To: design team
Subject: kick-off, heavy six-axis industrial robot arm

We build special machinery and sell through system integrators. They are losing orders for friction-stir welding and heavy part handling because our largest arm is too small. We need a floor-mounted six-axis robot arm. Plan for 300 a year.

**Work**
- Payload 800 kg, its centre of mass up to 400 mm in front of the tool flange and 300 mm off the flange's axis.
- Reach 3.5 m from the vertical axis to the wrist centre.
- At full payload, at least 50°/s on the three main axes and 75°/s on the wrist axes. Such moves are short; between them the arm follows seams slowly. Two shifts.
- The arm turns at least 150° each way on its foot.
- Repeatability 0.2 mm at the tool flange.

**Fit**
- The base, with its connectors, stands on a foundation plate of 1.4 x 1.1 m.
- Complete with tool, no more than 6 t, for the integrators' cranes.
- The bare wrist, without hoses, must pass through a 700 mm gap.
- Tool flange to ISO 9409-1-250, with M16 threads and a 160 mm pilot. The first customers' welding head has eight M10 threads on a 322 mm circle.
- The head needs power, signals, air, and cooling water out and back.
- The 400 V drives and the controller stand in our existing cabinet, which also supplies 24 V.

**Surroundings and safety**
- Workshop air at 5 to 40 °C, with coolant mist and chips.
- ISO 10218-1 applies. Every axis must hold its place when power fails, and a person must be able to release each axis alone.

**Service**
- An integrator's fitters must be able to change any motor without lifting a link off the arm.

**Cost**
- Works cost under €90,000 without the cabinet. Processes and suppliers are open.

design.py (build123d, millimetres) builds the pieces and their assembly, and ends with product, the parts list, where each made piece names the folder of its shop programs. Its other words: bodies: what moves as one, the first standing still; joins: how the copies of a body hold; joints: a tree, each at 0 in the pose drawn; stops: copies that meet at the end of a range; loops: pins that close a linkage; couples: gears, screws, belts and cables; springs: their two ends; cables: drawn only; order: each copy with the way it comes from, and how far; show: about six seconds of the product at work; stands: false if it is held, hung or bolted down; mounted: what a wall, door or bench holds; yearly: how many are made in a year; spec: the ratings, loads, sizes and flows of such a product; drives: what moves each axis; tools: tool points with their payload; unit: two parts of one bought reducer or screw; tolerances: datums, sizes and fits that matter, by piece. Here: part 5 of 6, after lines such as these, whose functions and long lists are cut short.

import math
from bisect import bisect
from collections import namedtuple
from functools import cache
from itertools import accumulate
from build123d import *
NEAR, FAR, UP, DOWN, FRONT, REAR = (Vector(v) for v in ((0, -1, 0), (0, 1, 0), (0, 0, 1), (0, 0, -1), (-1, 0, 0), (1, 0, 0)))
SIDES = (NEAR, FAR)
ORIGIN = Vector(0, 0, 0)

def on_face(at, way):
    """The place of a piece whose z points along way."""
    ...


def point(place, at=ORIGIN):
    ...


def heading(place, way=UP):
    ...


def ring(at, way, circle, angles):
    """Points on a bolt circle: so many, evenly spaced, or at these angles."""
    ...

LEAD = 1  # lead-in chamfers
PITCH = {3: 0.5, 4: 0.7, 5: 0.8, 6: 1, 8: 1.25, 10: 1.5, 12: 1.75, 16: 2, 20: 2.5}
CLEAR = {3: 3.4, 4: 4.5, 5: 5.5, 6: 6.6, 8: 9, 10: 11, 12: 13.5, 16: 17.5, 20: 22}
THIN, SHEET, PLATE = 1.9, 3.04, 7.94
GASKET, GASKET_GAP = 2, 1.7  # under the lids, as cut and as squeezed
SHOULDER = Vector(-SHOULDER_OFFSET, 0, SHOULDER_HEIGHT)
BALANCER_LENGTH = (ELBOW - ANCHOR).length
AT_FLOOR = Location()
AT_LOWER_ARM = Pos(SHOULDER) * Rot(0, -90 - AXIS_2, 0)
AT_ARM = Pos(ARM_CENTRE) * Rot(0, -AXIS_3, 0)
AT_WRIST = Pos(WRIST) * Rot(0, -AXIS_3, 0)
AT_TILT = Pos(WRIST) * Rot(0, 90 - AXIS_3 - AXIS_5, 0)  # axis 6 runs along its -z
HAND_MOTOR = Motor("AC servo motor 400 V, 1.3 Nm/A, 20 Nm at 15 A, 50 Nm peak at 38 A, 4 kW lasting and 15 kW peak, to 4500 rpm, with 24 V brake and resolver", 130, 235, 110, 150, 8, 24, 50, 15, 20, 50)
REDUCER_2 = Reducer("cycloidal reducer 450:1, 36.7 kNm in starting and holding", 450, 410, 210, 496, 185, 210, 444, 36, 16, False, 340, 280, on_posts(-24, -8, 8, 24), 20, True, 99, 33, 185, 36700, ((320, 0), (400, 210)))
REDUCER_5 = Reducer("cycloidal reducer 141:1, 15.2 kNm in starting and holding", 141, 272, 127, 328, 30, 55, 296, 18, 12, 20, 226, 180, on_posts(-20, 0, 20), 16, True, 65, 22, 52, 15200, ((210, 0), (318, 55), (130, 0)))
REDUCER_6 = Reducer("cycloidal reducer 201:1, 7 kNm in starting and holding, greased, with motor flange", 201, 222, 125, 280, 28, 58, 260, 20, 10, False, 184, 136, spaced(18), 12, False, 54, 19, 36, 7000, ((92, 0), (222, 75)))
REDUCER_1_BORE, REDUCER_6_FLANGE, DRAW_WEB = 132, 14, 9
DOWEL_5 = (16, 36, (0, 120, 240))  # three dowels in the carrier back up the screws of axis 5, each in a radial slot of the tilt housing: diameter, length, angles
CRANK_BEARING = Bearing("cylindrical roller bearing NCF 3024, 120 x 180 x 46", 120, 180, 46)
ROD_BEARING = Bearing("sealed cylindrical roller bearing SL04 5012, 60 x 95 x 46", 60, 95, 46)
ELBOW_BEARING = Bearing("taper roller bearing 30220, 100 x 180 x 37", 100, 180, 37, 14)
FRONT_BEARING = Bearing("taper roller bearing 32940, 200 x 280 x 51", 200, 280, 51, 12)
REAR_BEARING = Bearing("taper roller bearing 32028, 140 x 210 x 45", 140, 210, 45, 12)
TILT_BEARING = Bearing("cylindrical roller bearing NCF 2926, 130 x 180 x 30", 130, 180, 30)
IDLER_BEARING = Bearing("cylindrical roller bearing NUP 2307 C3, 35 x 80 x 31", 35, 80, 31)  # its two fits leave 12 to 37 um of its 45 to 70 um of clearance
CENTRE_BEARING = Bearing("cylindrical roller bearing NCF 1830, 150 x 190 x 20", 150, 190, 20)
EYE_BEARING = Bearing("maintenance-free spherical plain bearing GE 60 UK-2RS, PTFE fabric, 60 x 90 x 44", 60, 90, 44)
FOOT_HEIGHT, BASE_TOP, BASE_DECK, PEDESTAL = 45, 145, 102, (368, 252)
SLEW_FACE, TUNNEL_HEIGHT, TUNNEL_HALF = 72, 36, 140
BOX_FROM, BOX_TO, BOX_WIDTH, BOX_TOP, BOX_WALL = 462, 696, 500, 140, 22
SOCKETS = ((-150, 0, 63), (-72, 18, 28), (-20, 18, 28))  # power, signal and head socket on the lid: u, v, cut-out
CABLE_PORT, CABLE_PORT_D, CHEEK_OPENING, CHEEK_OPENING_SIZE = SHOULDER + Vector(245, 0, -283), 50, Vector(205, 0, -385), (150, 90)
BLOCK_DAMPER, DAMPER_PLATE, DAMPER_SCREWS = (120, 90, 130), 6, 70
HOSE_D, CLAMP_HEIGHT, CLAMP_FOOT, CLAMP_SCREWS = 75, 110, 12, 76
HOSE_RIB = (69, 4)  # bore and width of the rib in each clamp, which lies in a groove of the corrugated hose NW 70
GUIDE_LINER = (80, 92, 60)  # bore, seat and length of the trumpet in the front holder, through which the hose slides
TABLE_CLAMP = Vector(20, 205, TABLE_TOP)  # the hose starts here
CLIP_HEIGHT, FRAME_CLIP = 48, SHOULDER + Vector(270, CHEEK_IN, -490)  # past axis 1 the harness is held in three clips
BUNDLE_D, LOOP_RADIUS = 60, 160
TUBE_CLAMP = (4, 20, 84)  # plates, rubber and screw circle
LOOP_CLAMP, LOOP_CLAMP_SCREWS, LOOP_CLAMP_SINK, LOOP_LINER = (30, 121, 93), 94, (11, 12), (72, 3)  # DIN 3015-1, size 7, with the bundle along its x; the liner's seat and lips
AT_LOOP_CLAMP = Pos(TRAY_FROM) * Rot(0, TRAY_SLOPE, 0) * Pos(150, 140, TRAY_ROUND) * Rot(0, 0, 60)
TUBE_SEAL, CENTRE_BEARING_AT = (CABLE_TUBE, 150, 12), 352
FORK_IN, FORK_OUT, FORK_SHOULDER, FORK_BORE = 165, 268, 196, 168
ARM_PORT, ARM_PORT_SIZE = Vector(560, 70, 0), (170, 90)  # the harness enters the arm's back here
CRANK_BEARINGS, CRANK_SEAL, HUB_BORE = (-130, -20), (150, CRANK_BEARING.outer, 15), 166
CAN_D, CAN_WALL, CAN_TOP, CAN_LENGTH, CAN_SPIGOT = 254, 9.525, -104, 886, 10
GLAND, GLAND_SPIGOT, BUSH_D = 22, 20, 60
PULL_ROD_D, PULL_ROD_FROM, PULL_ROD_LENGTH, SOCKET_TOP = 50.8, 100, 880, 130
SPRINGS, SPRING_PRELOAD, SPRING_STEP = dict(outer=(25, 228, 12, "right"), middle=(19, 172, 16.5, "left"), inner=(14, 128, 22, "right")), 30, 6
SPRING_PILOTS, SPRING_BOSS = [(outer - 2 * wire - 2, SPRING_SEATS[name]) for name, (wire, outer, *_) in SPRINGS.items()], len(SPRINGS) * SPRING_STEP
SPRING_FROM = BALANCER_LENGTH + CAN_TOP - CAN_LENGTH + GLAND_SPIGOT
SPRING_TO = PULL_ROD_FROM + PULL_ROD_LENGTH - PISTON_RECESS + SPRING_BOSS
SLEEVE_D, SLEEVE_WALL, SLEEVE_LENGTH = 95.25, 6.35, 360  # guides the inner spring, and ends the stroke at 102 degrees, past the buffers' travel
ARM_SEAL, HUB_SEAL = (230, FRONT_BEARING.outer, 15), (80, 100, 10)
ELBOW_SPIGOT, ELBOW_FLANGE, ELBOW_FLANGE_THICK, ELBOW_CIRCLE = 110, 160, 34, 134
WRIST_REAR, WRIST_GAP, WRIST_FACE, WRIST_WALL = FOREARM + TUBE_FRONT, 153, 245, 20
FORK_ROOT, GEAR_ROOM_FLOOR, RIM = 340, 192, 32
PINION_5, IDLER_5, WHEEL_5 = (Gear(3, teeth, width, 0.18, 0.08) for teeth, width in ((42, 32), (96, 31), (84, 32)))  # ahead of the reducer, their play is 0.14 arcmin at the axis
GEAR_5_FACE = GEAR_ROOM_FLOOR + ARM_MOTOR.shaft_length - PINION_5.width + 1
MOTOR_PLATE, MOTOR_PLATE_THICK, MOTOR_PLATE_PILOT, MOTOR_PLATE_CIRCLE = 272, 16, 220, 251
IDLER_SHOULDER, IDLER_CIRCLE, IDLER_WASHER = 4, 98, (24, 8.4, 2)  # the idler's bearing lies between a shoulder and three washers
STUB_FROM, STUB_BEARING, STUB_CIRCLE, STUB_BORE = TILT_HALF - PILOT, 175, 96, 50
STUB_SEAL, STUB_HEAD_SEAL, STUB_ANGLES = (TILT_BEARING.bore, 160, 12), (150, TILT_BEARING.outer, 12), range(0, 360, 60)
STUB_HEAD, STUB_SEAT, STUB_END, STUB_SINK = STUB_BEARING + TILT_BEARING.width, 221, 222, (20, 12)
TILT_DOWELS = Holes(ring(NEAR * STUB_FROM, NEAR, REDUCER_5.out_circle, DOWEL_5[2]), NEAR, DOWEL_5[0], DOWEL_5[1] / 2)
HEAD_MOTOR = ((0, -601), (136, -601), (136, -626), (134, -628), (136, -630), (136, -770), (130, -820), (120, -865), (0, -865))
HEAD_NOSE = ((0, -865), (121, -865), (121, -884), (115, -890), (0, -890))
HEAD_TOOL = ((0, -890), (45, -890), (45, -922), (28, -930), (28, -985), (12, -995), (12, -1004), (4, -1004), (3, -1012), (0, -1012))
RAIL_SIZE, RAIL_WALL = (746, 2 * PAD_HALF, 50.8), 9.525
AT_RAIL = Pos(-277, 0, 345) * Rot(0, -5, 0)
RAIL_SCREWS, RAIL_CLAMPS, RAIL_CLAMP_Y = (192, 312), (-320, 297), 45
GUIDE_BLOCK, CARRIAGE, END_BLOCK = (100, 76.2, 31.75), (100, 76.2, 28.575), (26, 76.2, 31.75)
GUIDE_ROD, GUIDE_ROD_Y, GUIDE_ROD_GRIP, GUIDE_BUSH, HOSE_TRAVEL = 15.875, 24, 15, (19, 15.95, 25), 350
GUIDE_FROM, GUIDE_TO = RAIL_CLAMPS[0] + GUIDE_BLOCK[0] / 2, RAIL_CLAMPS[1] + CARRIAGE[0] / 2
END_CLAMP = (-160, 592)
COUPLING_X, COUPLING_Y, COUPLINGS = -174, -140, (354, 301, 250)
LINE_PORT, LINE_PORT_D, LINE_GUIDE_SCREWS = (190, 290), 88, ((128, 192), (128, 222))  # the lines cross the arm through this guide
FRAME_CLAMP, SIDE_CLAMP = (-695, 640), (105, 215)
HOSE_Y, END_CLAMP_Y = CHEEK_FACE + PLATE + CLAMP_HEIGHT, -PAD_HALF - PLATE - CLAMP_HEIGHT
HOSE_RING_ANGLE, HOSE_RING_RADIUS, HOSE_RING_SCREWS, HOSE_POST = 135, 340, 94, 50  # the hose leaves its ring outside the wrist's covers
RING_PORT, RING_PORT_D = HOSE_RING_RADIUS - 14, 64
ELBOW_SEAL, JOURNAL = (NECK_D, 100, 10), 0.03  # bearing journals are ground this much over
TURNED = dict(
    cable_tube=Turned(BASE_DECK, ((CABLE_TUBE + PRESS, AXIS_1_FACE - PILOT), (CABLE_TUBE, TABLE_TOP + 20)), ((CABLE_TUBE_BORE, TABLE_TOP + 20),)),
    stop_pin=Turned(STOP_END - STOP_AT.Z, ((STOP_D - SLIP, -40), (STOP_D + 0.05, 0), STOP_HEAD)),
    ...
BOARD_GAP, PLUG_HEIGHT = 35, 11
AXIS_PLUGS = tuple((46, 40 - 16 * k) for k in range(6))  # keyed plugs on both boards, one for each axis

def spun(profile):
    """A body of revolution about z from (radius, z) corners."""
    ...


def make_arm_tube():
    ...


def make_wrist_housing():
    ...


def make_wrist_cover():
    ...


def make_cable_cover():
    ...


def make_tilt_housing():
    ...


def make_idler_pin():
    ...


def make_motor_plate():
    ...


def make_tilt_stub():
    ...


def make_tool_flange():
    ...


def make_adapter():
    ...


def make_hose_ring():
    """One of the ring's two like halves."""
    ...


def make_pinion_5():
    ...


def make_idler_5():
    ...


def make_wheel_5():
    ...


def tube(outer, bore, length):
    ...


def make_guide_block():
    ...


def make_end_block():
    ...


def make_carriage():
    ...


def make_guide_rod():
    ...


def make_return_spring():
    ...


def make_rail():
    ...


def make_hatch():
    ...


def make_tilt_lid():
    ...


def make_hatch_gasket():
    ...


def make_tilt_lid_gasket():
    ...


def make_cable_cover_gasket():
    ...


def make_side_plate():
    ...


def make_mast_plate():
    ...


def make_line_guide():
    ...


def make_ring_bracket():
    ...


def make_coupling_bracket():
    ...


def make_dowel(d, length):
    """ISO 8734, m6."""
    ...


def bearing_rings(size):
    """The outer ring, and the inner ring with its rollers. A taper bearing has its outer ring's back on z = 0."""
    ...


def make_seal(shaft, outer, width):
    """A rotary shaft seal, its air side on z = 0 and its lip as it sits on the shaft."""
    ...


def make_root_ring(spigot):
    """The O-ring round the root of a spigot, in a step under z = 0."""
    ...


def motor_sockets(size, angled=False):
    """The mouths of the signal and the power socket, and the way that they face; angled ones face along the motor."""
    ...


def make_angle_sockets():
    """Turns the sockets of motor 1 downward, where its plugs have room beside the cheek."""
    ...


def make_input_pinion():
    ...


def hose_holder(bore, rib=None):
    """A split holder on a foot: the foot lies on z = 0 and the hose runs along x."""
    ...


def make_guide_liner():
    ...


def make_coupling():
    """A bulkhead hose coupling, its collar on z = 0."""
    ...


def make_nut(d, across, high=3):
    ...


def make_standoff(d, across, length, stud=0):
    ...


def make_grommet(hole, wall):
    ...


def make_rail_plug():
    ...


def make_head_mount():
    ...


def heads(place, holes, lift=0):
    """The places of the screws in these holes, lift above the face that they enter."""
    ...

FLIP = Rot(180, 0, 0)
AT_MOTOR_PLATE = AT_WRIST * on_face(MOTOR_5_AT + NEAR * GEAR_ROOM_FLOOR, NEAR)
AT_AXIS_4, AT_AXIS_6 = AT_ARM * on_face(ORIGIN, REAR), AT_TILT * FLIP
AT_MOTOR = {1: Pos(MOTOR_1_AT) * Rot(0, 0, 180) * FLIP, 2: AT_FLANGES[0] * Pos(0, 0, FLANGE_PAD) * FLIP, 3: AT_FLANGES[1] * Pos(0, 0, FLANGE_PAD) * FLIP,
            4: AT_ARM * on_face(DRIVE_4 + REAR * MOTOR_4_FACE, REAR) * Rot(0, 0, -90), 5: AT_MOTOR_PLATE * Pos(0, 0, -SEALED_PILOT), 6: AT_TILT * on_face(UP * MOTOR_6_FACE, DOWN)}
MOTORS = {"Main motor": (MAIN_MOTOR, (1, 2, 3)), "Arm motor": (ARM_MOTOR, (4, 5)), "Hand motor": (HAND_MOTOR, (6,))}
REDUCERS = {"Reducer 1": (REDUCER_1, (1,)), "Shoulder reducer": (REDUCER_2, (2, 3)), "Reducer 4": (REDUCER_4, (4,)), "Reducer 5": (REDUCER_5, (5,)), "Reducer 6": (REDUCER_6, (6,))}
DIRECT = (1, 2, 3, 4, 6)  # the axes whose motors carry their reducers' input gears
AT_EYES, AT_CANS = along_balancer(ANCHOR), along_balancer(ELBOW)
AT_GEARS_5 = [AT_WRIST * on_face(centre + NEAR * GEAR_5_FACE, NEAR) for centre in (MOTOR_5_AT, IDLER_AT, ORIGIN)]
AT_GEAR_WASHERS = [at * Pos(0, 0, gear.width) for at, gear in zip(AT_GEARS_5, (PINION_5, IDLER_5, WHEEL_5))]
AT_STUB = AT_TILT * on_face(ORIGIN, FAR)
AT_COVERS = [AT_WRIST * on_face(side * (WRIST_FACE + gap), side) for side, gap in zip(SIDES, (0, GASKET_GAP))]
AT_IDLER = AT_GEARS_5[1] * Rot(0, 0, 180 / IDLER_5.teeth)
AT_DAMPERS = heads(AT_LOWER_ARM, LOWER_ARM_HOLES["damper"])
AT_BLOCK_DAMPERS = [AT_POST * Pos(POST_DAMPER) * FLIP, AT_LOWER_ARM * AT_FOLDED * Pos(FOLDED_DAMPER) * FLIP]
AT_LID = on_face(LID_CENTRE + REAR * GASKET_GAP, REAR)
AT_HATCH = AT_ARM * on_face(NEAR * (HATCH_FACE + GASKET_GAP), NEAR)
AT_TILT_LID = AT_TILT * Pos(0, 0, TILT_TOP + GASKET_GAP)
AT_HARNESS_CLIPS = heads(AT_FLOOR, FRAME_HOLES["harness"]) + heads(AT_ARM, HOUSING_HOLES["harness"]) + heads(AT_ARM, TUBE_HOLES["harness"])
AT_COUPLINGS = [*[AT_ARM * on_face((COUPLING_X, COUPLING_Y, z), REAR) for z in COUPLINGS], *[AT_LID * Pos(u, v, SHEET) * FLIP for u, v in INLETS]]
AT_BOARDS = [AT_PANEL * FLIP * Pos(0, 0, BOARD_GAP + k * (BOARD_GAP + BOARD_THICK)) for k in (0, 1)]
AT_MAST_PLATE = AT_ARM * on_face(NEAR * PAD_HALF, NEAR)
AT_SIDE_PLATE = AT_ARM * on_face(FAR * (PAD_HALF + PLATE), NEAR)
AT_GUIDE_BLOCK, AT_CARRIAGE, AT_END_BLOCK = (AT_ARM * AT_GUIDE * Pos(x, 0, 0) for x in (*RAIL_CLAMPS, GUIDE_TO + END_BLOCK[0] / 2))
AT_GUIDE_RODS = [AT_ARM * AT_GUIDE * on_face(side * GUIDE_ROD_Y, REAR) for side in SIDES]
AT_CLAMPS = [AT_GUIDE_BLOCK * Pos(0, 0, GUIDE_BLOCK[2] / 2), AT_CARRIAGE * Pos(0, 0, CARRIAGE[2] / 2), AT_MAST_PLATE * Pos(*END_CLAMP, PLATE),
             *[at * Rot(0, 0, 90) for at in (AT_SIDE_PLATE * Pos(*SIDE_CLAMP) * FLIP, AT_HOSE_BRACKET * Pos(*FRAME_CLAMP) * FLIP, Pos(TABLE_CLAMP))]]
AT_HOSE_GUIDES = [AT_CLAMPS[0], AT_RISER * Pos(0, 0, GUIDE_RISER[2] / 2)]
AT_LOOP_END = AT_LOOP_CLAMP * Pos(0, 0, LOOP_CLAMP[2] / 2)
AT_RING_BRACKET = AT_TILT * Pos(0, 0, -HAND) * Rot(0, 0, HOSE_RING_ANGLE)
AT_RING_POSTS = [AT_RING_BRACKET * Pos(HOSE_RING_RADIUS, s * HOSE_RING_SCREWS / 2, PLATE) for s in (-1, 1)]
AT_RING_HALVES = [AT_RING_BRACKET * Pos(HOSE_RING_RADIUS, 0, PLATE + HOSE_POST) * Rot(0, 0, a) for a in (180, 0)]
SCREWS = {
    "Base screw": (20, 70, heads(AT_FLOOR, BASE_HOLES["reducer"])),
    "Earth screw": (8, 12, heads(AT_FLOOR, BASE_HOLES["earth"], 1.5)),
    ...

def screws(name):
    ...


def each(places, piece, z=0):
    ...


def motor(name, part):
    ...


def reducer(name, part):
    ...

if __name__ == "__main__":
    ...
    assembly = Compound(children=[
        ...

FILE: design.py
        AT_ARM * make_arm_tube(),  # Arm tube-1
        AT_HATCH * make_hatch(),  # Hatch-1
        AT_HATCH * Pos(0, 0, -GASKET_GAP) * make_hatch_gasket(),  # Hatch gasket-1
        AT_WRIST * make_wrist_housing(),  # Wrist housing-1
        AT_COVERS[0] * make_wrist_cover(),  # Wrist cover-1
        AT_COVERS[1] * make_cable_cover(),  # Cable cover-1
        AT_COVERS[1] * Pos(0, 0, -GASKET_GAP) * make_cable_cover_gasket(),  # Cable cover gasket-1

        AT_MOTOR_PLATE * make_motor_plate(),  # Motor plate-1
        AT_MOTOR_PLATE * make_root_ring(MOTOR_PLATE_PILOT),  # Plate O-ring-1
        AT_GEARS_5[0] * make_pinion_5(),  # Pinion 5-1
        AT_IDLER * make_idler_5(),  # Idler 5-1
        *each(heads(AT_IDLER, TURNED["idler_5"].holes["washers"]), tube(*IDLER_WASHER)),  # Idler washer
        AT_GEARS_5[2] * make_wheel_5(),  # Wheel 5-1
        AT_GEARS_5[1] * Pos(0, 0, GEAR_ROOM_FLOOR - GEAR_5_FACE) * make_idler_pin(),  # Idler pin-1
        AT_GEARS_5[1] * bearing_rings(IDLER_BEARING)[0],  # Idler bearing outer-1
        AT_GEARS_5[1] * bearing_rings(IDLER_BEARING)[1],  # Idler bearing inner-1
        *each(AT_GEAR_WASHERS, tube(44, CLEAR[8], 4)),  # Gear washer
        AT_TILT * make_tilt_housing(),  # Tilt housing-1
        *each(heads(AT_TILT, TILT_DOWELS), make_dowel(*DOWEL_5[:2]), -DOWEL_5[1] / 2),  # Tilt pin
        AT_TILT_LID * make_tilt_lid(),  # Tilt lid-1
        AT_TILT_LID * Pos(0, 0, -GASKET_GAP) * make_tilt_lid_gasket(),  # Tilt lid gasket-1
        AT_STUB * make_tilt_stub(),  # Tilt stub-1
        AT_STUB * Pos(0, 0, STUB_BEARING) * bearing_rings(TILT_BEARING)[0],  # Tilt bearing outer-1
        AT_STUB * Pos(0, 0, STUB_BEARING) * bearing_rings(TILT_BEARING)[1],  # Tilt bearing inner-1
        AT_STUB * Pos(0, 0, WRIST_GAP + 3) * make_seal(*STUB_SEAL),  # Stub seal-1
        AT_STUB * Pos(0, 0, STUB_SEAT - LEAD) * FLIP * make_seal(*STUB_HEAD_SEAL),  # Stub head seal-1
        AT_AXIS_6 * make_tool_flange(),  # Tool flange-1
        AT_AXIS_6 * make_adapter(),  # Adapter-1
        AT_TILT * make_head_mount(),  # Head mount-1
        AT_TILT * spun(HEAD_MOTOR),  # Head motor-1
        AT_TILT * spun(HEAD_NOSE),  # Head nose-1
        AT_TILT * spun(HEAD_TOOL),  # Head tool-1
        AT_RING_BRACKET * make_ring_bracket(),  # Ring bracket-1
        AT_RING_BRACKET * Pos(RING_PORT, 0, PLATE) * make_grommet(RING_PORT_D, PLATE),  # Ring grommet-1
        *each(AT_RING_POSTS, make_standoff(6, 13, HOSE_POST)),  # Ring post
        *each(AT_RING_HALVES, make_hose_ring()),  # Hose ring
        AT_MAST_PLATE * make_mast_plate(),  # Mast plate-1
        AT_MAST_PLATE * Pos(0, 0, PLATE) * make_line_guide(),  # Line guide-1
        AT_MAST_PLATE * Pos(*LINE_PORT, PLATE + SHEET) * make_grommet(LINE_PORT_D, SHEET),  # Line grommet-1
        AT_SIDE_PLATE * make_side_plate(),  # Side plate-1
        AT_ARM * AT_RAIL * make_rail(),  # Rail-1
        *each([AT_ARM * AT_RAIL * on_face(way * RAIL_SIZE[0] / 2, way) for way in (FRONT, REAR)], make_rail_plug()),  # Rail plug
        AT_GUIDE_BLOCK * make_guide_block(),  # Guide block-1
        AT_END_BLOCK * make_end_block(),  # End block-1
        AT_CARRIAGE * make_carriage(),  # Carriage-1
        *each(AT_GUIDE_RODS, make_guide_rod(), GUIDE_FROM - GUIDE_ROD_GRIP),  # Guide rod
        *each(AT_GUIDE_RODS, make_return_spring(), GUIDE_FROM),  # Return spring
        *[bush for z in (CARRIAGE[0], GUIDE_BUSH[2]) for bush in each(AT_GUIDE_RODS, tube(*GUIDE_BUSH), GUIDE_TO - z)],  # Guide bush
        *each(AT_HOSE_GUIDES, hose_holder(GUIDE_LINER[1])),  # Hose guide
        *each(AT_HOSE_GUIDES, on_face((-GUIDE_LINER[2] / 2, 0, CLAMP_HEIGHT), REAR) * make_guide_liner()),  # Hose guide liner
        *each(AT_CLAMPS[1:], hose_holder(HOSE_D, HOSE_RIB)),  # Hose clamp
        AT_MAST_PLATE * Pos(COUPLING_X, 0, PLATE) * make_coupling_bracket(),  # Coupling bracket-1
        *each(AT_COUPLINGS, make_coupling()),  # Coupling
        *each(AT_COUPLINGS, make_nut(20, 30, 10), SHEET + 10),  # Coupling nut
        AT_MOTOR[1] * make_input_pinion(),  # Reducer 1 pinion-1
        AT_MOTOR[1] * make_angle_sockets(),  # Main motor sockets-1
        *motor("Main motor", "housing"),  # Main motor housing
        *motor("Main motor", "cover"),  # Main motor cover
        *motor("Main motor", "stator"),  # Main motor stator
        *motor("Main motor", "rotor"),  # Main motor rotor
        *motor("Main motor", "brake"),  # Main motor brake
        *motor("Main motor", "resolver"),  # Main motor resolver
        *motor("Main motor", "bearing"),  # Main motor bearing
        *motor("Main motor", "O-ring"),  # Main motor O-ring
        *motor("Arm motor", "housing"),  # Arm motor housing
        *motor("Arm motor", "cover"),  # Arm motor cover
        *motor("Arm motor", "stator"),  # Arm motor stator
        *motor("Arm motor", "rotor"),  # Arm motor rotor
        *motor("Arm motor", "brake"),  # Arm motor brake
        *motor("Arm motor", "resolver"),  # Arm motor resolver
        *motor("Arm motor", "bearing"),  # Arm motor bearing
        *motor("Arm motor", "O-ring"),  # Arm motor O-ring
        *motor("Hand motor", "housing"),  # Hand motor housing
        *motor("Hand motor", "cover"),  # Hand motor cover
        *motor("Hand motor", "stator"),  # Hand motor stator
        *motor("Hand motor", "rotor"),  # Hand motor rotor
        *motor("Hand motor", "brake"),  # Hand motor brake
        *motor("Hand motor", "resolver"),  # Hand motor resolver
        *motor("Hand motor", "bearing"),  # Hand motor bearing
        *motor("Hand motor", "O-ring"),  # Hand motor O-ring
        *reducer("Reducer 1", "case"),  # Reducer 1 case
        *reducer("Reducer 1", "bearing"),  # Reducer 1 bearing
        *reducer("Reducer 1", "seal"),  # Reducer 1 seal
        *reducer("Reducer 1", "carrier"),  # Reducer 1 carrier
        *reducer("Reducer 1", "disc"),  # Reducer 1 disc
        *reducer("Reducer 1", "crankshaft"),  # Reducer 1 crankshaft
        *reducer("Reducer 1", "input"),  # Reducer 1 input
        *reducer("Reducer 1", "front O-ring"),  # Reducer 1 front O-ring
        *reducer("Reducer 1", "rear O-ring"),  # Reducer 1 rear O-ring
        *reducer("Shoulder reducer", "case"),  # Shoulder reducer case
        *reducer("Shoulder reducer", "bearing"),  # Shoulder reducer bearing
        *reducer("Shoulder reducer", "seal"),  # Shoulder reducer seal
        *reducer("Shoulder reducer", "carrier"),  # Shoulder reducer carrier
        *reducer("Shoulder reducer", "disc"),  # Shoulder reducer disc
        *reducer("Shoulder reducer", "crankshaft"),  # Shoulder reducer crankshaft
        *reducer("Shoulder reducer", "input"),  # Shoulder reducer input
        *reducer("Shoulder reducer", "front O-ring"),  # Shoulder reducer front O-ring
        *reducer("Shoulder reducer", "rear O-ring"),  # Shoulder reducer rear O-ring
        *reducer("Reducer 4", "case"),  # Reducer 4 case
        *reducer("Reducer 4", "bearing"),  # Reducer 4 bearing
        *reducer("Reducer 4", "seal"),  # Reducer 4 seal
        *reducer("Reducer 4", "carrier"),  # Reducer 4 carrier
        *reducer("Reducer 4", "disc"),  # Reducer 4 disc
        *reducer("Reducer 4", "crankshaft"),  # Reducer 4 crankshaft
        *reducer("Reducer 4", "input"),  # Reducer 4 input
        *reducer("Reducer 4", "front O-ring"),  # Reducer 4 front O-ring
        *reducer("Reducer 4", "rear O-ring"),  # Reducer 4 rear O-ring
        *reducer("Reducer 5", "case"),  # Reducer 5 case
        *reducer("Reducer 5", "bearing"),  # Reducer 5 bearing
        *reducer("Reducer 5", "seal"),  # Reducer 5 seal
        *reducer("Reducer 5", "carrier"),  # Reducer 5 carrier
        *reducer("Reducer 5", "disc"),  # Reducer 5 disc
        *reducer("Reducer 5", "crankshaft"),  # Reducer 5 crankshaft
        *reducer("Reducer 5", "input"),  # Reducer 5 input
        *reducer("Reducer 5", "front O-ring"),  # Reducer 5 front O-ring
        *reducer("Reducer 5", "rear O-ring"),  # Reducer 5 rear O-ring
        *reducer("Reducer 5", "inner O-ring"),  # Reducer 5 inner O-ring
        *reducer("Reducer 6", "case"),  # Reducer 6 case
        *reducer("Reducer 6", "bearing"),  # Reducer 6 bearing
        *reducer("Reducer 6", "seal"),  # Reducer 6 seal
        *reducer("Reducer 6", "carrier"),  # Reducer 6 carrier
        *reducer("Reducer 6", "disc"),  # Reducer 6 disc
        *reducer("Reducer 6", "crankshaft"),  # Reducer 6 crankshaft
        *reducer("Reducer 6", "input"),  # Reducer 6 input
        *reducer("Reducer 6", "front O-ring"),  # Reducer 6 front O-ring
        *reducer("Reducer 6", "rear O-ring"),  # Reducer 6 rear O-ring
        *screws("Base screw"),  # Base screw
        *screws("Earth screw"),  # Earth screw
        *screws("Lid earth screw"),  # Lid earth screw
        *screws("Lid screw"),  # Lid screw
        *screws("Pedestal screw"),  # Pedestal screw
        *screws("Skirt screw"),  # Skirt screw
        *screws("Draw screw"),  # Draw screw
        *screws("Drum screw"),  # Drum screw
        *screws("Main motor screw"),  # Main motor screw
        *screws("Shoulder screw"),  # Shoulder screw
        *screws("Damper screw"),  # Damper screw
        *screws("Panel screw"),  # Panel screw
        *screws("Board screw"),  # Board screw
        *screws("Bracket screw"),  # Bracket screw
        *screws("Riser screw"),  # Riser screw
        *screws("Loop clamp screw"),  # Loop clamp screw
        *screws("Arm drive screw"),  # Arm drive screw
        *screws("Crank drive screw"),  # Crank drive screw
        *screws("Weight screw"),  # Weight screw
        *screws("Pin screw"),  # Pin screw
        *screws("Elbow screw"),  # Elbow screw
        *screws("Vent screw"),  # Vent screw
        *screws("Cap screw"),  # Cap screw
        *screws("Piston screw"),  # Piston screw
        *screws("Bell screw"),  # Bell screw
        *screws("Motor 4 screw"),  # Motor 4 screw
        *screws("Pinion screw"),  # Pinion screw
        *screws("Shaft screw"),  # Shaft screw
        *screws("Wheel screw"),  # Wheel screw
        *screws("Gear cover screw"),  # Gear cover screw
        *screws("Level screw"),  # Level screw
        *screws("Wrist screw"),  # Wrist screw
        *screws("Hatch screw"),  # Hatch screw
        *screws("Reducer 5 screw"),  # Reducer 5 screw
        *screws("Tilt drive screw"),  # Tilt drive screw
        *screws("Blanking screw"),  # Blanking screw
        *screws("Idler screw"),  # Idler screw
        *screws("Motor plate screw"),  # Motor plate screw
        *screws("Motor 5 screw"),  # Motor 5 screw
        *screws("Gear screw"),  # Gear screw
        *screws("Stub screw"),  # Stub screw
        *screws("Cover screw"),  # Cover screw
        *screws("Reducer 6 screw"),  # Reducer 6 screw
        *screws("Motor 6 screw"),  # Motor 6 screw
        *screws("Tilt lid screw"),  # Tilt lid screw
        *screws("Flange screw"),  # Flange screw
        *screws("Adapter screw"),  # Adapter screw
        *screws("Head screw"),  # Head screw
        *screws("Rail screw"),  # Rail screw
        *screws("Foot screw"),  # Foot screw
        *screws("Block screw"),  # Block screw
        *screws("End screw"),  # End screw
        *screws("Stop screw"),  # Stop screw
        *screws("Clamp screw"),  # Clamp screw
        *screws("Angle screw"),  # Angle screw
        *screws("Post screw"),  # Post screw
        *screws("Ring clamp screw"),  # Ring clamp screw
        *screws("Ring screw"),  # Ring screw
    ])


# ================================================================ the product
WHITE, BLACK, RUBBER = "#e9eaea paint", "black paint", "black rubber"
IRON, ALLOY, GEAR_STEEL, URETHANE = "ductile iron", "alloy steel 42CrMo4", "case-hardening steel 16MnCr5", "polyurethane rubber"
MADE = (
    (IRON, WHITE, "Base, Frame, Motor flange, Lower arm, Parallel rod, Arm housing, Arm tube, Wrist housing, Tilt housing"),
    ("cast steel", WHITE, "Crank, Counterweight, Balancer head, Balancer eye"),
    ("aluminium A356", WHITE, "Gear cover, Wrist cover, Cable cover"),
    ("structural steel S355", WHITE, "Balancer tube, Gland"),
    ("structural steel S355", "blackened steel", "Cable tube, Stop pin, Crank spacer, Stop sleeve, Piston"),
    ("steel C45", WHITE, "Balancer cap, Elbow cap, Motor bell"),
    ("steel C45", "blackened steel", "Wheel hub, Motor plate"),
    (ALLOY, WHITE, "Crank pin, Lever pin, Elbow shaft, Balancer pin"),
    (ALLOY, "steel", "Crank shaft, Arm shaft, Idler pin, Tilt stub, Tool flange"),
    ("hardened shaft steel", "chrome", "Pull rod, Guide rod"),
    (GEAR_STEEL, "steel", "Pinion 4, Wheel 4, Pinion 5, Idler 5, Wheel 5"),
    ("spring steel", "blackened steel", "Outer spring, Middle spring, Inner spring, Return spring"),
    ("steel DC01", WHITE, "Base lid, Panel, Tilt lid"),
    ("steel DC01", "#34373d paint", "Hatch"),
    ("steel DC01", "#c98468 paint", "Line guide"),
    ("steel DC01", "zinc steel", "Coupling bracket"),
    ("mild steel S235", BLACK, "Side plate, Mast plate, Hose bracket, Ring bracket"),
    ("aluminium 6061-T6", "aluminium", "Rail, Hose ring, Guide block, End block, Carriage"),
    ("aluminium 7075-T6", BLACK, "Adapter"),
    ("acetal (POM)", "white plastic", "Thrust washer"),
    ("FR4", "green plastic", "Brake board, Measurement board"),
    ("phosphor bronze", "bronze", "Guide ring"),
    ("rubber NBR", RUBBER, "Base lid gasket, Panel gasket, Hatch gasket, Tilt lid gasket, Cable cover gasket"),
    ("aluminium 6061-T6", "aluminium", "Guide riser"))
PAINTED_OVER = ("Shoulder screw", "Pin screw", "Main motor screw", "Cap screw", "Bell screw", "Motor 4 screw", "Gear cover screw", "Level screw", "Wrist screw", "Cover screw", "Reducer 6 screw", "Panel screw")
BEARINGS = {"Centre": CENTRE_BEARING, "Crank": CRANK_BEARING, "Rod": ROD_BEARING, "Elbow": ELBOW_BEARING, "Front": FRONT_BEARING, "Rear": REAR_BEARING, "Tilt": TILT_BEARING, "Idler": IDLER_BEARING, "Eye": EYE_BEARING}
SEALS = {"Tube": TUBE_SEAL, "Crank": CRANK_SEAL, "Arm": ARM_SEAL, "Hub": HUB_SEAL, "Stub": STUB_SEAL, "Stub head": STUB_HEAD_SEAL, "Elbow inner": (ELBOW_FLANGE, FORK_BORE, 6), "Elbow outer": ELBOW_SEAL}
PANEL_PARTS = (("Power socket", "Power nut", "keyed motor power socket M63, IP67, potted, 630 V: 9 poles 70 A (120 A peak), 9 poles 32 A (65 A peak), 4 poles 16 A and earth", "nickel", 620, 63, 1.5),
               ("Signal socket", "Signal nut", "keyed signal socket M28, IP67, potted, 12 poles, 60 V 10 A", "nickel", 80, 28, 1.5),
               ("Head socket", "Signal nut", "keyed hybrid socket M28, IP67, potted, 3 poles and earth, 630 V 30 A, and 8 signal poles", "nickel", 80, 28, 1.5),
               ("Service socket", "Service nut", "panel socket M16, IP67, 4 poles, 24 V 12 A", "dark grey plastic", 25, 16, 1.5), ("Brake button", "Button nut", "guarded push button 12 mm, IP67, 24 V 3 A", "dark grey plastic", 12, 12, 1))
# The parts of a unit: copies, share of its mass in each copy (0: by its volume), finish.
MOTOR_PARTS = dict(housing=(1, 0.2, WHITE), cover=(1, 0.02, WHITE), stator=(1, 0.38, "copper"), rotor=(1, 0.21, "steel"), brake=(1, 0.16, "blackened steel"), resolver=(1, 0.01, "steel"), bearing=(2, 0.01, "steel")) | {"O-ring": (1, 0, RUBBER)}
REDUCER_PARTS = dict(case=(1, 0.23, WHITE), bearing=(2, 0.03, "steel"), seal=(1, 0.002, RUBBER), carrier=(1, 0.45, "steel"), disc=(2, 0.075, "steel"), crankshaft=(3, 0, "steel"), input=(1, 0, "steel")) | {
    f"{end} O-ring": (1, 0, RUBBER) for end in ("front", "rear")}


def bought(name, finish, grams, material="steel C45", threads=()):
    return {"bought": name, "finish": finish, "material": material, **({"grams": round(grams)} if grams else {}), **({"threads": list(threads)} if threads else {})}


def thread(d, start, way, length, male=False, pitch=None):
    return {"male": male, "d": d, "pitch": pitch or PITCH[d], "from": list(start), "to": list(start + way * length)}


def unit_threads(size, part):
    if part == "rotor":
        return [thread(8, UP * size.shaft_length, DOWN, 26)]
    if part == "input" and size == REDUCER_5:
        return [thread(8, UP * (GEAR_5_FACE - STUB_FROM + WHEEL_5.width - 1), DOWN, 26)]
    if part == "carrier" and not size.through:
        return [thread(size.out_screw, p, UP, 2.2 * size.out_screw) for p in ring(ORIGIN, UP, size.out_circle, size.out_angles)]
    if part == "case":
        return [*[thread(size.screw, p, DOWN, size.tapped) for p in ring(UP * size.flange_to, UP, size.circle, size.count) if size.tapped],
                *[thread(HAND_MOTOR.screw, p, UP, REDUCER_6_FLANGE) for p in ring(UP * size.length, UP, HAND_MOTOR.circle, 4) if size == REDUCER_6]]
    return []


def named(text):
    """Copies by name: "Piston-1, Buffer-1 2" or, for all screws of a name, "Lid screw"."""
    out = []
    for item in text.split(", "):
        name, _, numbers = (item, "", " ".join(str(k + 1) for k in range(len(SCREWS[item][2])))) if item in SCREWS else item.rpartition("-")
        out += [f"{name}-{k}" for k in numbers.split()]
    return out


def of_unit(units, table, axis, parts):
    name, k = next((name, axes.index(axis)) for name, (_, axes) in units.items() if axis in axes)
    return [f"{name} {part}-{k * table[part][0] + i + 1}" for part in table if not parts or part.split()[-1] in parts.split() for i in range(table[part][0])]


def of_motor(axis, parts=""):
    return of_unit(MOTORS, MOTOR_PARTS, axis, parts)


def of_reducer(axis, parts=""):
    return of_unit(REDUCERS, REDUCER_PARTS, axis, parts)


def casings(*axes):
    return [copy for axis in axes for copy in of_motor(axis, "housing cover stator brake resolver bearing O-ring") + of_reducer(axis, "case bearing seal") + of_reducer(axis, "O-ring")[axis != 4:]]


def output(axis):
    return of_reducer(axis, "carrier disc crankshaft") + of_reducer(axis, "O-ring")[:axis != 4]


def gearbox(axis):
    """A reducer without the input gear that goes in with its motor."""
    return [copy for copy in of_reducer(axis) if copy not in of_reducer(axis, "input")]


def put(copies, way=None, travel=0):
    return {"put": named(copies) if isinstance(copies, str) else copies, **({"from": way, "travel": travel} if travel else {})}


def tighten(name, first=0, last=None, more=1):
    """Steps that put in these screws, each along its own axis."""
    _, length, places = SCREWS[name]
    ways = {}
    for k, at in list(enumerate(places))[first:last]:
        ways.setdefault(tuple(round(v, 6) + 0 for v in heading(at)), []).append(f"{name}-{k + 1}")
    return [put(copies, way, length + more) for way, copies in ways.items()]


def one_by_one(name, more=1):
    return [step for k in range(len(SCREWS[name][2])) for step in tighten(name, k, k + 1, more)]


def group(name, *steps):
    return {"group": name, "steps": list(steps)}


def geared_motor(axis):
    """A motor, with its reducer's input gear drawn on."""
    k, gear = DIRECT.index(axis), ["Reducer 1 pinion-1"] if axis == 1 else of_reducer(axis, "input")
    return group(f"motor {axis}", put(of_motor(axis) + ["Main motor sockets-1"] * (axis == 1)), put(gear, heading(AT_MOTOR[axis]), 90), *tighten("Draw screw", k, k + 1, 60))


def hinge(name, on, moves, at, axis, limits=None, pose=0, **more):
    return {"name": name, "type": "hinge", "on": on, "moves": moves, "at": at, "axis": axis, **({"range": [v - pose for v in limits]} if limits else {}), **more}


def drive(axis, speed, before=1, after=1):
    """before, after: spur stages on either side of the reducer. Rated is the motor's standstill torque; the controller keeps the peak to what the reducer bears."""
    servo, gears = (next(size for size, axes in units.values() if axis in axes) for units in (MOTORS, REDUCERS))
    gain = before * gears.ratio * after * EFFICIENCY
    return {"joint": f"axis {axis}", "by": of_motor(axis, "stator rotor"), "rated": round(servo.torque * gain, -1), "peak": round(min(servo.peak * gain, gears.peak * after), -1), "speed": speed, "brake": True}


def springs_of(k):
    return [f"{name.capitalize()} spring-{k}" for name in SPRINGS]


def plug_steps(numbers, way):
    return [put(f"{name}-{numbers}", way, 20) for name in ("Plug washer", "Oil plug")]


def balancer_steps(k, up):
    return group(f"balancer {k}", put(f"Pull rod-{k}"), put(f"Eye stud-{k}", -up, 50), put(f"Balancer eye-{k}", -up, 80),
                 group(f"gland {k}", put(f"Gland-{k}"), put(f"Rod bush-{k}", -up, 50)), put([f"@gland {k}"], up, 900), *[put(copy, up, 900) for copy in springs_of(k)],
                 group(f"piston {k}", put(f"Piston-{k}"), put(f"Stop sleeve-{k}", -up, 10), put(f"Guide ring-{k}", up, 20)), put([f"@piston {k}"], up, 500), *tighten("Piston screw", k - 1, k),
                 put(f"Balancer tube-{k}", up, 900), put(f"Balancer head-{k}", up, 30), put(f"Eye bearing outer-{k} {k + 2}, Eye bearing inner-{k} {k + 2}", FAR, 60))


def leg(body, place, *points):
    return [(body, point(place, p)) for p in points]


def strand(route, across, over=0):
    """The corners of a route, moved aside to one cable's place in the bundle."""
    side, out = Vector(1, 0.01, 0.01), []
    for k, (body, at) in enumerate(route):
        way = (route[min(k + 1, len(route) - 1)][1] - route[max(k - 1, 0)][1]).normalized()
        side = (side - way * side.dot(way)).normalized()
        out.append((body, at + side * across + way.cross(side) * over))
    return out


def cable(d, finish, route, radius=0):
    """A cable along these corners, each rounded as far as its neighbours leave room."""
    points, radius = [at for _, at in route], radius or 6 * d
    runs = [b - a for a, b in zip(points, points[1:])]
    wish = [0, *[radius * math.tan(math.radians(a.get_angle(b)) / 2) + 1 for a, b in zip(runs, runs[1:])], 0]
    room = [min(1, 0.96 * run.length / max(a + b, 1)) for run, a, b in zip(runs, wish, wish[1:])]
    through = [[*route[0], runs[0].normalized()]]
    for k, (body, at) in list(enumerate(route))[1:-1]:
        trim, on, off = wish[k] * min(room[k - 1:k + 1]), runs[k - 1].normalized(), runs[k].normalized()
        through += [[body, at - on * trim, on], [body, at + off * trim, off]]
    return {"d": d, "finish": finish, "through": [*through, [*route[-1], runs[-1].normalized()]]}


def both_leads(route):
    return [cable(1.4, finish, strand(route, across)) for finish, across in ((RED, 0.75), (RUBBER, -0.75))]


def band(d, width, finish, body, at, way):
    """A ring round a hose."""
    return {"d": d, "finish": finish, "through": [[body, at + way * (s * width / 2), way] for s in (-1, 1)]}


def tied(line, *ties):
    """A line with a tie (station, so far along from it, width, finish) at each of these places."""
    return [line, *[band(line["d"] + 4, width, finish, body, at + way * shift, way) for k, shift, width, finish in ties for body, at, way in [line["through"][k]]]]


def protected(hose, boot, bend, *stations):
    """A hose that ends in a rubber boot over its last points, with a wear ring in the middle of one bend, and one so far along from each station."""
    (bent, a, on), (_, b, off) = hose["through"][bend:bend + 2]
    rings = [(bent, (a + b) / 2 + (on - off) * (b - a).length / 8, (on + off).normalized()), *[(body, at + way * shift, way) for k, shift in stations for body, at, way in [hose["through"][k]]]]
    return [{**hose, "through": hose["through"][:1 - boot]}, {**hose, "finish": RUBBER, "through": hose["through"][-boot:]}, *[band(HOSE_D + 32, 28, RUBBER, *place) for place in rings]]


def from_lid(u, v, deep, lane):
    """From the base's lid, down its room and along one lane of the tunnels under the base."""
    return leg("base", AT_LID, (u, v, SHEET - deep), (u, v, -deep - 28)) + leg("base", AT_FLOOR, *[(x, lane, TUNNEL_HEIGHT / 2) for x in (BOX_FROM + 58, 300)])


def from_socket(k, lane, pole=ORIGIN):
    u, v, _ = SOCKETS[k]
    return from_lid(u + pole.X, v + pole.Y, 20 if k else 24, lane)


def into_hose(x, lift):
    """Into the mouth of the lower hose."""
    mouth = LOWER_HOSE[0][1] + Vector(x, 0, lift)
    return leg("frame", AT_FLOOR, mouth + NEAR * 60, mouth)


def out_of_hose(lift):
    return leg("upper arm", AT_ARM, *[(SIDE_CLAMP[0], lift - END_CLAMP_Y, z) for z in (250, 345 + lift)], (195, 110, 325 + lift), (195, -20, LINE_PORT[1] + lift))

def over_axis_1(line, d, finish, feed, onward):
    """A line along its feed, at its place in the bundle from clamp to clamp, along its branch and onward."""
    (x, y), *branch = BUNDLE[line]
    aside, before, bundled = Vector(x, y), UP, []
    for body, at, way in cable(BUNDLE_D, finish, LOOP, LOOP_RADIUS)["through"]:
        aside, before = aside - (before + way) * (aside.dot(way) / (1 + before.dot(way))), way
        bundled.append([body, at + aside, way])
    end = bundled[-1][1]
    below = cable(d, finish, feed + leg("base", AT_FLOOR, (x, y, 28 + x / 2), (x, y, BASE_DECK)))
    beyond = cable(d, finish, leg("frame", AT_FLOOR, end, end + before * BRANCH_LEAD, *branch) + onward)
    return {**below, "through": below["through"] + bundled + beyond["through"][1:]}


def from_board(k, plug):
    """From a plug on the brake board (0) or the measurement board (1) to the opening in the near cheek."""
    u, v = plug
    beside = [(u, v, 27), (84, v, 27), (84, v, 72)] if u > 30 else [(u, v, 27), (u, -84, 27), (u, -84, 72)]
    return leg("frame", AT_BOARDS[k], (u, v, PLUG_HEIGHT), *([(u, v, 42)] if k else beside))


def to_motor(axis, socket, out):
    size = next(size for size, axes in MOTORS.values() if axis in axes)
    at, way = motor_sockets(size, axis == 1)[socket]
    return leg(MOTOR_BODIES[axis - 1], AT_MOTOR[axis], at + way * out, at)


def motor_cables(axis):
    """Power, resolver and brake cable of one axis."""
    d, out, route = POWER_CABLE[axis - 1], SOCKET_LEAD[axis - 1], ROUTES[axis]
    lane, pole = 11 * (axis - 5) * (axis > 3), Vector(19.5, 0).rotate(Axis.Z, 60 * axis)
    opening = [] if axis == 3 else leg("frame", Pos(CHEEK_WAY), NEAR * 325, NEAR * 252, NEAR * 252 + DOWN * 150)
    tray = [] if axis == 3 else leg("frame", AT_FLOOR, (-105, -235, 428), (-105, 40, 428))

    def along(across, legs=route):
        return [corner for part in legs for corner in strand(part, across, lane * (part in SHARED))]

    return [over_axis_1(axis, d, RUBBER, from_socket(0, 18 * axis - 144, pole), along(-d / 2) + to_motor(axis, 1, out)),
            *[cable(size, RUBBER, from_board(k, AXIS_PLUGS[axis - 1]) + strand(opening, 16 * axis - 56, 20 * k - 10) + strand(tray, 48 - 12 * axis, 14 * k)[:1 + (axis > 1)]
                    + along(across, route[axis == 3:]) + to_motor(axis, 0, out)) for k, size, across in ((1, 7, 4), (0, 4, 10))]]


EFFICIENCY = 0.85
BACK, ABOVE, PULL = heading(AT_ARM, REAR), heading(AT_ARM), heading(AT_CANS[0], REAR)  # along and square to the forearm; up the balancers
STROKE = (SOCKET_TOP - (BALANCER_LENGTH + CAN_TOP - CAN_LENGTH - GLAND), SPRING_TO - SPRING_FROM - 2 * SPRING_BOSS - SLEEVE_LENGTH)
PAY_OUT, OFF_RAIL = heading(AT_CARRIAGE, FRONT), heading(AT_CARRIAGE)

ORDER = [
    group("turret", put("Frame-1"), put("Centre bearing outer-1, Centre bearing inner-1", DOWN, 250), put(of_reducer(1), DOWN, 280), *tighten("Drum screw"),
          put("Slewing bearing outer-1, Slewing bearing inner-1", DOWN, 100), *tighten("Skirt screw"), put("Stop pin-1", UP, 300), put("Stop buffer-1", DOWN, 60)),
    # The base stands on trestles until the screws under it are in.
    put("Base-1"), put("Earth lug-1, Drain elbow-1", DOWN, 20), *tighten("Earth screw"), put("Cable tube-1", UP, 80), put(["@turret"], UP, 400), *tighten("Pedestal screw"), *tighten("Base screw"),
    put("Tube seal-1, Buffer-1 2 3 4 5", UP, 50), put("Buffer-6", REAR, 30), put("Block damper-1", heading(AT_BLOCK_DAMPERS[0]), 30), *tighten("Damper screw", 0, 2, BLOCK_DAMPER[2]),
    put("Tube clamp-1", UP, 330), put("Tube grommet-1", UP, 20), *plug_steps("7", UP), put("Harness clip-1", NEAR, 20),
    # The bundle is laid without twist, and clamped, with axis 1 at 0.
    put("Guide riser-1", UP, 10), put("Hose guide-2, Hose guide liner-2", UP, 10), *tighten("Riser screw"),
    put("Loop clamp foot-1, Loop clamp liner-1, Loop clamp cap-1", heading(AT_LOOP_CLAMP), 10), *tighten("Loop clamp screw"),
    geared_motor(1), put(["@motor 1"], UP, 120), *tighten("Main motor screw", 0, 4),
    *[put(f"Balancer pin-{k + 1}, Grommet-{k + 1}", side, 90) for k, side in enumerate(SIDES)], *[put(f"Cheek liner-{k}, Balancer cap-{k + 4}", -side, 45) for k, side in enumerate(SIDES, 1)], *tighten("Cap screw", 4, more=40),
    group("lower arm", put("Lower arm-1"), put("Crank bearing outer-2, Crank bearing inner-2", NEAR, 200), put("Crank spacer-1", NEAR, 150), put("Crank bearing outer-1, Crank bearing inner-1", NEAR, 80),
          put("Crank seal-1, Arm plug-1", NEAR, 20), put("Port liner-1", heading(AT_LOWER_ARM, DOWN), 60), put("Damper-1 2", heading(AT_DAMPERS[0]), 30),
          put("Block damper-2", heading(AT_BLOCK_DAMPERS[1]), 30), *tighten("Damper screw", 2, 4, BLOCK_DAMPER[2]),
          group("crank", put("Crank-1"), put("Crank shaft-1", FAR, 90)), put(["@crank"], NEAR, 250), put("Crank nut-1", FAR, 240)),
    {"put": ["@lower arm"], "path": [REAR * 60 + UP * 100, REAR * 60 + UP * 800]},
    *[step for k, side in ((0, FAR), (1, NEAR)) for step in (
        put(gearbox(2 + k), side, 230), *tighten(("Arm drive screw", "Crank drive screw")[k]), put(f"Motor flange-{k + 1}", side, 60), *tighten("Shoulder screw", REDUCER_2.count * k, REDUCER_2.count * (k + 1)),
        *plug_steps(k + 1, side), put(f"Plug washer-{k + 10}", side, 20), put(f"Drain coupling-{k + 1}", side, 20), geared_motor(2 + k), put([f"@motor {2 + k}"], side, 150), *tighten("Main motor screw", 4 * k + 4, 4 * k + 8))],
    group("upper arm",
          group("tube", put("Arm tube-1"), put("Arm seal-1", BACK, 70), put("Front bearing outer-1, Front bearing inner-1", BACK, 60), put("Shaft O-ring-1", BACK, 10), put("Arm shaft-1", BACK, 30), *tighten("Shaft screw")),
          put("Arm housing-1"), put(["@tube"], -BACK, 560), put("Rear bearing outer-1, Rear bearing inner-1", BACK, 60),
          {"put": gearbox(4), "path": [-BACK * 90, NEAR * 100]}, put("Motor bell-1", -BACK, 70), *tighten("Bell screw"), geared_motor(4), put(["@motor 4"], -BACK, 90), *tighten("Motor 4 screw"), *plug_steps("8 9", -BACK),
          put("Pinion 4-1", BACK, 20), *tighten("Pinion screw"), put("Shim-1, Hub O-ring-1", BACK, 10), put("Wheel hub-1", BACK, 120), put("Wheel pin-1 2 3", BACK, 75), put("Wheel 4-1", BACK, 130), *tighten("Wheel screw"),
          put("Mesh screw-1", NEAR, 60), put("Dowel bush-1 2", BACK, 10), put("Gear cover-1", BACK, 180), *tighten("Gear cover screw"), put("Hub seal-1", BACK, 30), *plug_steps("5 6", BACK), *tighten("Level screw")),
    put(["@upper arm"], UP, 500),
    *[step for k, side in enumerate(SIDES, 1) for step in (
        put(f"Elbow inner seal-{k}", side, 120), put(f"Elbow shaft-{k}", side, 200), *tighten("Elbow screw", 8 * k - 8, 8 * k), put(f"Elbow bearing outer-{k}, Elbow bearing inner-{k}", side, 250),
        put(f"Lock nut-{k}", side, 200), put(f"Elbow cap-{k}", side, 200), put(f"Elbow outer seal-{k}, Grease nipple-{k}", side, 200))], *tighten("Vent screw", 0, 2),
    group("rod", put("Parallel rod-1"), *[step for ends, side in zip(("1 3", "2 4"), SIDES) for step in (put(f"Rod bearing outer-{ends}, Rod bearing inner-{ends}", side, 60), put(f"Thrust washer-{ends}", side, 10))]),
    {"put": ["@rod"], "path": [ABOVE * 40, BACK * 60 + ABOVE * 40, BACK * 200 + ABOVE * 100]},
    put("Crank pin-1, Lever pin-1", FAR, 330), *tighten("Pin screw"), put("Counterweight-1", BACK * 0.96 + ABOVE * 0.28, 300), *one_by_one("Weight screw", 90),
    group("wrist",
          group("hand", group("axis 6", put(gearbox(6)), geared_motor(6), put(["@motor 6"], UP, 80), *tighten("Motor 6 screw")),
                put("Tilt housing-1"), put(["@axis 6"], DOWN, 350), *tighten("Reducer 6 screw"), put("Tilt lid gasket-1", UP, 20), put("Tilt lid-1", UP, 20), *tighten("Tilt lid screw"),
                put("Tool flange-1", DOWN, 40), *tighten("Flange screw")),
          group("reducer 5", put([*of_reducer(5), "Reducer 5 inner O-ring-1"]), put("Tilt pin-1 2 3", FAR, 30)),
          group("stub", put("Tilt stub-1"), put("Tilt bearing outer-1, Tilt bearing inner-1", NEAR, 130)),
          group("motor 5", put("Motor plate-1"), put(of_motor(5), FAR, 80), *tighten("Motor 5 screw"), put("Pinion 5-1", NEAR, 70)),
          put("Wrist housing-1"), *tighten("Blanking screw"), {"put": ["@reducer 5"], "path": [FAR * 120, -BACK * 400]}, *tighten("Reducer 5 screw"), put("Carrier cap-1", FAR, 12),
          {"put": ["@hand"], "path": [FAR * 25, -BACK * 450]}, *tighten("Tilt drive screw"),
          put("Stub seal-1", FAR, 100), put(["@stub"], FAR, 160), *tighten("Stub screw"),
          put("Stub head seal-1, Grease nipple-3", FAR, 30), *tighten("Vent screw", 2),
          put("Plate O-ring-1", NEAR, 60), put(["@motor 5"], NEAR, 360), *tighten("Motor plate screw"), put("Idler pin-1", NEAR, 90), put("Wheel 5-1", NEAR, 40),
          group("idler", put("Idler 5-1"), put("Idler bearing outer-1, Idler bearing inner-1", FAR, 40), put("Idler washer-1 2 3", FAR, 10), *tighten("Idler screw")),
          put(["@idler"], NEAR, 40), put("Gear washer-1 2 3", NEAR, 10), *tighten("Gear screw"),
          put("Wrist cover-1", NEAR, 40), put("Cable cover gasket-1", FAR, 20), put("Cable cover-1", FAR, 20), *tighten("Cover screw"), *plug_steps("3 4", NEAR)),
    put(["@wrist"], -BACK, 60), *one_by_one("Wrist screw"), put("Harness clip-2 3", NEAR, 20), put("Hatch gasket-1", NEAR, 10), put("Hatch-1", NEAR, 10), *tighten("Hatch screw"),
    *[step for k, side in enumerate(SIDES, 1) for step in (balancer_steps(k, PULL), put([f"@balancer {k}"], side, 100), put(f"Balancer cap-{k} {k + 2}", side, 30))], *tighten("Cap screw", 0, 4), put("Jack plug-1 2 3 4", PULL, 200),
    group("panel", put("Panel-1"), put("Brake button-1 2 3 4 5 6, Service socket-1", NEAR, 30), put("Button nut-1 2 3 4 5 6, Service nut-1, Battery-1, Board post-1 2 3 4", FAR, 30), *tighten("Board screw", 0, 4),
          put("Brake board-1", FAR, 10), put("Board stud-1 2 3 4", FAR, 12), put("Measurement board-1", FAR, 10), *tighten("Board screw", 4)),
    put("Panel gasket-1", NEAR, 10), put(["@panel"], NEAR, 110), *tighten("Panel screw"),
    group("lid", put("Base lid-1"), put("Power socket-1, Signal socket-1, Head socket-1, Coupling-4 5 6 7, Lid earth screw", REAR, 60), put("Power nut-1, Signal nut-1 2, Coupling nut-4 5 6 7, Earth lug-2", FRONT, 55), put("Earth nut-1", FRONT, 20)),
    put("Base lid gasket-1", REAR, 10), put(["@lid"], REAR, 80), *tighten("Lid screw"),
    put("Adapter-1", DOWN, 20), *tighten("Adapter screw"), put("Head mount-1, Head motor-1, Head nose-1, Head tool-1", DOWN, 20),
    group("hose ring", put("Ring bracket-1"), put("Ring post-1 2, Ring grommet-1", UP, 10), *tighten("Post screw"), put("Hose ring-1 2", UP, 10), *tighten("Ring clamp screw", more=20), *tighten("Ring screw")),
    put(["@hose ring"], heading(AT_RING_BRACKET, REAR), 60), *one_by_one("Head screw"),
    group("rail", put("Rail-1"), put("Rail plug-1", heading(AT_ARM * AT_RAIL, FRONT), 20), put("Rail plug-2", heading(AT_ARM * AT_RAIL, REAR), 20), put("Mast plate-1", NEAR, 10), put("Side plate-1", FAR, 10), *tighten("Rail screw"),
          group("retractor", group("carriage", put("Carriage-1"), put("Guide bush-1 2", PAY_OUT, 30), put("Guide bush-3 4", -PAY_OUT, 30), put("Hose clamp-1", OFF_RAIL, 10), *tighten("Clamp screw", 0, 2)),
                put("Guide block-1"), put("Guide rod-1 2", -PAY_OUT, 20), put("Return spring-1 2", -PAY_OUT, 650), put(["@carriage"], -PAY_OUT, 130), put("End block-1", -PAY_OUT, 20)),
          *tighten("Stop screw"), put(["@retractor"], OFF_RAIL, 20), put("Hose guide-1, Hose guide liner-1", OFF_RAIL, 10), *tighten("Block screw"), *tighten("End screw"),
          put("Hose clamp-2, Coupling bracket-1, Line guide-1", NEAR, 10), put("Line grommet-1", NEAR, 10), put("Hose clamp-3", FAR, 10), *tighten("Clamp screw", 2, 6), *tighten("Angle screw"),
          put("Coupling-1 2 3", -BACK, 60), put("Coupling nut-1 2 3", BACK, 55)),
    put(["@rail"], ABOVE, 60), *tighten("Foot screw"), put("Hose bracket-1", FAR, 10), *tighten("Bracket screw"), put("Hose clamp-4", FAR, 10), put("Hose clamp-5", UP, 10), *tighten("Clamp screw", 6)]

RED_HOSE, BLUE, GREEN, RED, EARTH_LEAD, TIE = "#8e2027 plastic", "#2f86d0 plastic", "#2f9470 plastic", "#d8352f plastic", "#9ab520 plastic", "white plastic"
MOTOR_BODIES = ("frame", "frame", "frame", "upper arm", "forearm", "hand")
POWER_CABLE, SOCKET_LEAD = (17, 17, 17, 12, 12, 10), (205, 125, 125, 75, 70, 90)
CHEEK_WAY = SHOULDER + CHEEK_OPENING
# The bundle's centre line from the tube clamp to the loop clamp. Nothing grips it in between, so the turn of axis 1 spreads over all of it
LOOP = (leg("base", AT_FLOOR, UP * (BASE_DECK + TUBE_CLAMP[0] + TUBE_CLAMP[1])) + leg("frame", AT_FLOOR, UP * 490)
        + leg("frame", AT_HOSE_GUIDES[1], (70, 0, CLAMP_HEIGHT), (-160, 0, CLAMP_HEIGHT)) + leg("frame", AT_LOOP_END, FRONT * 110, REAR * LOOP_CLAMP[0] / 2))
BRANCH_LEAD = 60  # from the loop clamp to each line's first corner
# The lines that cross axis 1, the motors' power cables by their axes: each one's place in the bundle at the tube clamp, and the corners of its branch.
BUNDLE = {1: ((20, -6), (-260, 170, 430), (-140, -130, 470)), 2: ((17, 12),), 3: ((7, -17), (-280, 160, 410), (-270, -240, 450)),
          4: ((-9, -18), (-160, 130, 490)), 5: ((-20, -12), (-180, 90, 430)), 6: ((-9, -6), (-230, 120, 460)),
          "24 V": ((18, -20), (-320, 170, 450), (-310, -230, 490)), "signal": ((-2, -25), (-320, 90, 440), (-330, -240, 490)), "head": ((3, 1), (-130, 170, 530), (-70, 130, 510)),
          BLUE: ((3, 21), (-160, 190, 590), (-60, 80, 540)), GREEN: ((-13, 16), (-190, 180, 560), (-50, 110, 540)), RED: ((-21, 2), (-170, 160, 530), (-80, 110, 520))}
# A loop under the shoulder and waves inside the lower arm hold the slack for axes 2 and 3.
UP_THE_ARM = (leg("frame", Pos(FRAME_CLIP + NEAR * CLIP_HEIGHT), (85, -70, -10), (70, 0, 0), (-70, 0, 0)) + leg("frame", Pos(SHOULDER), (50, 235, -410), (-50, 235, -310), (40, 225, -235), (230, 205, -160))
              + leg("lower arm", AT_LOWER_ARM, (90, 215, -212), (270, 190, -122), (490, 85, -75), ARM_PORT + (40, 0, 60), (740, -110, 210), (900, 120, 70), (1060, 110, 170), (1170, -100, 60), (1330, -141, 50))
              + leg("upper arm", AT_ARM, (-122, -145, -385), (-104, -145, -245)) + leg("upper arm", AT_HARNESS_CLIPS[1], (-50, 0, CLIP_HEIGHT), (45, 0, CLIP_HEIGHT)))
DOWN_THE_FOREARM = (leg("upper arm", AT_ARM, (105, -215, -125), (170, -230, -185), (218, -230, -252), (285, -205, -305), (365, -160, -315), (445, -105, -275), (505, -50, -205), (535, -10, -120), (540, 0, 0))
                    + leg("forearm", AT_ARM, (-220, 0, 0)) + leg("forearm", AT_HARNESS_CLIPS[2], (70, 0, CLIP_HEIGHT), (-70, 0, CLIP_HEIGHT)) + leg("forearm", AT_WRIST, (740, 0, 0)))
SHARED = (UP_THE_ARM, DOWN_THE_FOREARM)
ROUTES = {
    1: [],
    **{axis: [leg("frame", AT_FLOOR, CHEEK_WAY + side * 230, CHEEK_WAY + side * 350), leg("frame", AT_FLOOR, CABLE_PORT + side * 350, CABLE_PORT + side * 640)] for axis, side in ((2, FAR), (3, NEAR))},
    4: [UP_THE_ARM, leg("upper arm", AT_ARM, (80, -220, -110), (70, -320, -165))],
    5: [*SHARED],
    6: [*SHARED, leg("forearm", AT_WRIST, (620, 118, 0), (500, 118, 0), (420, 215, 0), (160, 250, 0), (-6, 250, -8)) + leg("hand", AT_TILT, (0, 77, -10), (0, 80, 60))]}
LOWER_HOSE = (leg("frame", AT_FLOOR, TABLE_CLAMP + (0, -35, CLAMP_HEIGHT), TABLE_CLAMP + (0, 400, CLAMP_HEIGHT), (FRAME_CLAMP[0], HOSE_Y, 80), (FRAME_CLAMP[0], HOSE_Y, 800), (-760, 580, 1180))
              + leg("lower arm", AT_FLOOR, (-230, 600, 1460), (-165, 600, 1700), (-270, 600, 1950), (-600, 590, 2150), (-660, 560, 2500))
              + leg("upper arm", AT_ARM, (SIDE_CLAMP[0], 440, -130), *[(SIDE_CLAMP[0], -END_CLAMP_Y, z) for z in (50, 250)]))
UPPER_HOSE = (leg("upper arm", AT_ARM, (-215, END_CLAMP_Y, END_CLAMP[1]), (20, END_CLAMP_Y, END_CLAMP[1]), (305, END_CLAMP_Y - 20, 530))
              + leg("carriage", AT_ARM, (305, RAIL_CLAMP_Y + 20, 505)) + leg("carriage", AT_CLAMPS[1], (30, 0, CLAMP_HEIGHT))
              + leg("upper arm", AT_CLAMPS[0], (-160, 0, CLAMP_HEIGHT)) + leg("forearm", AT_WRIST, (560, 350, 170), (330, 400, -40))
              + leg("flange", AT_RING_BRACKET, (HOSE_RING_RADIUS + 20, -260, 300), (HOSE_RING_RADIUS, 0, 205), (HOSE_RING_RADIUS, 0, 100), (HOSE_RING_RADIUS, 0, PLATE + HOSE_POST)))
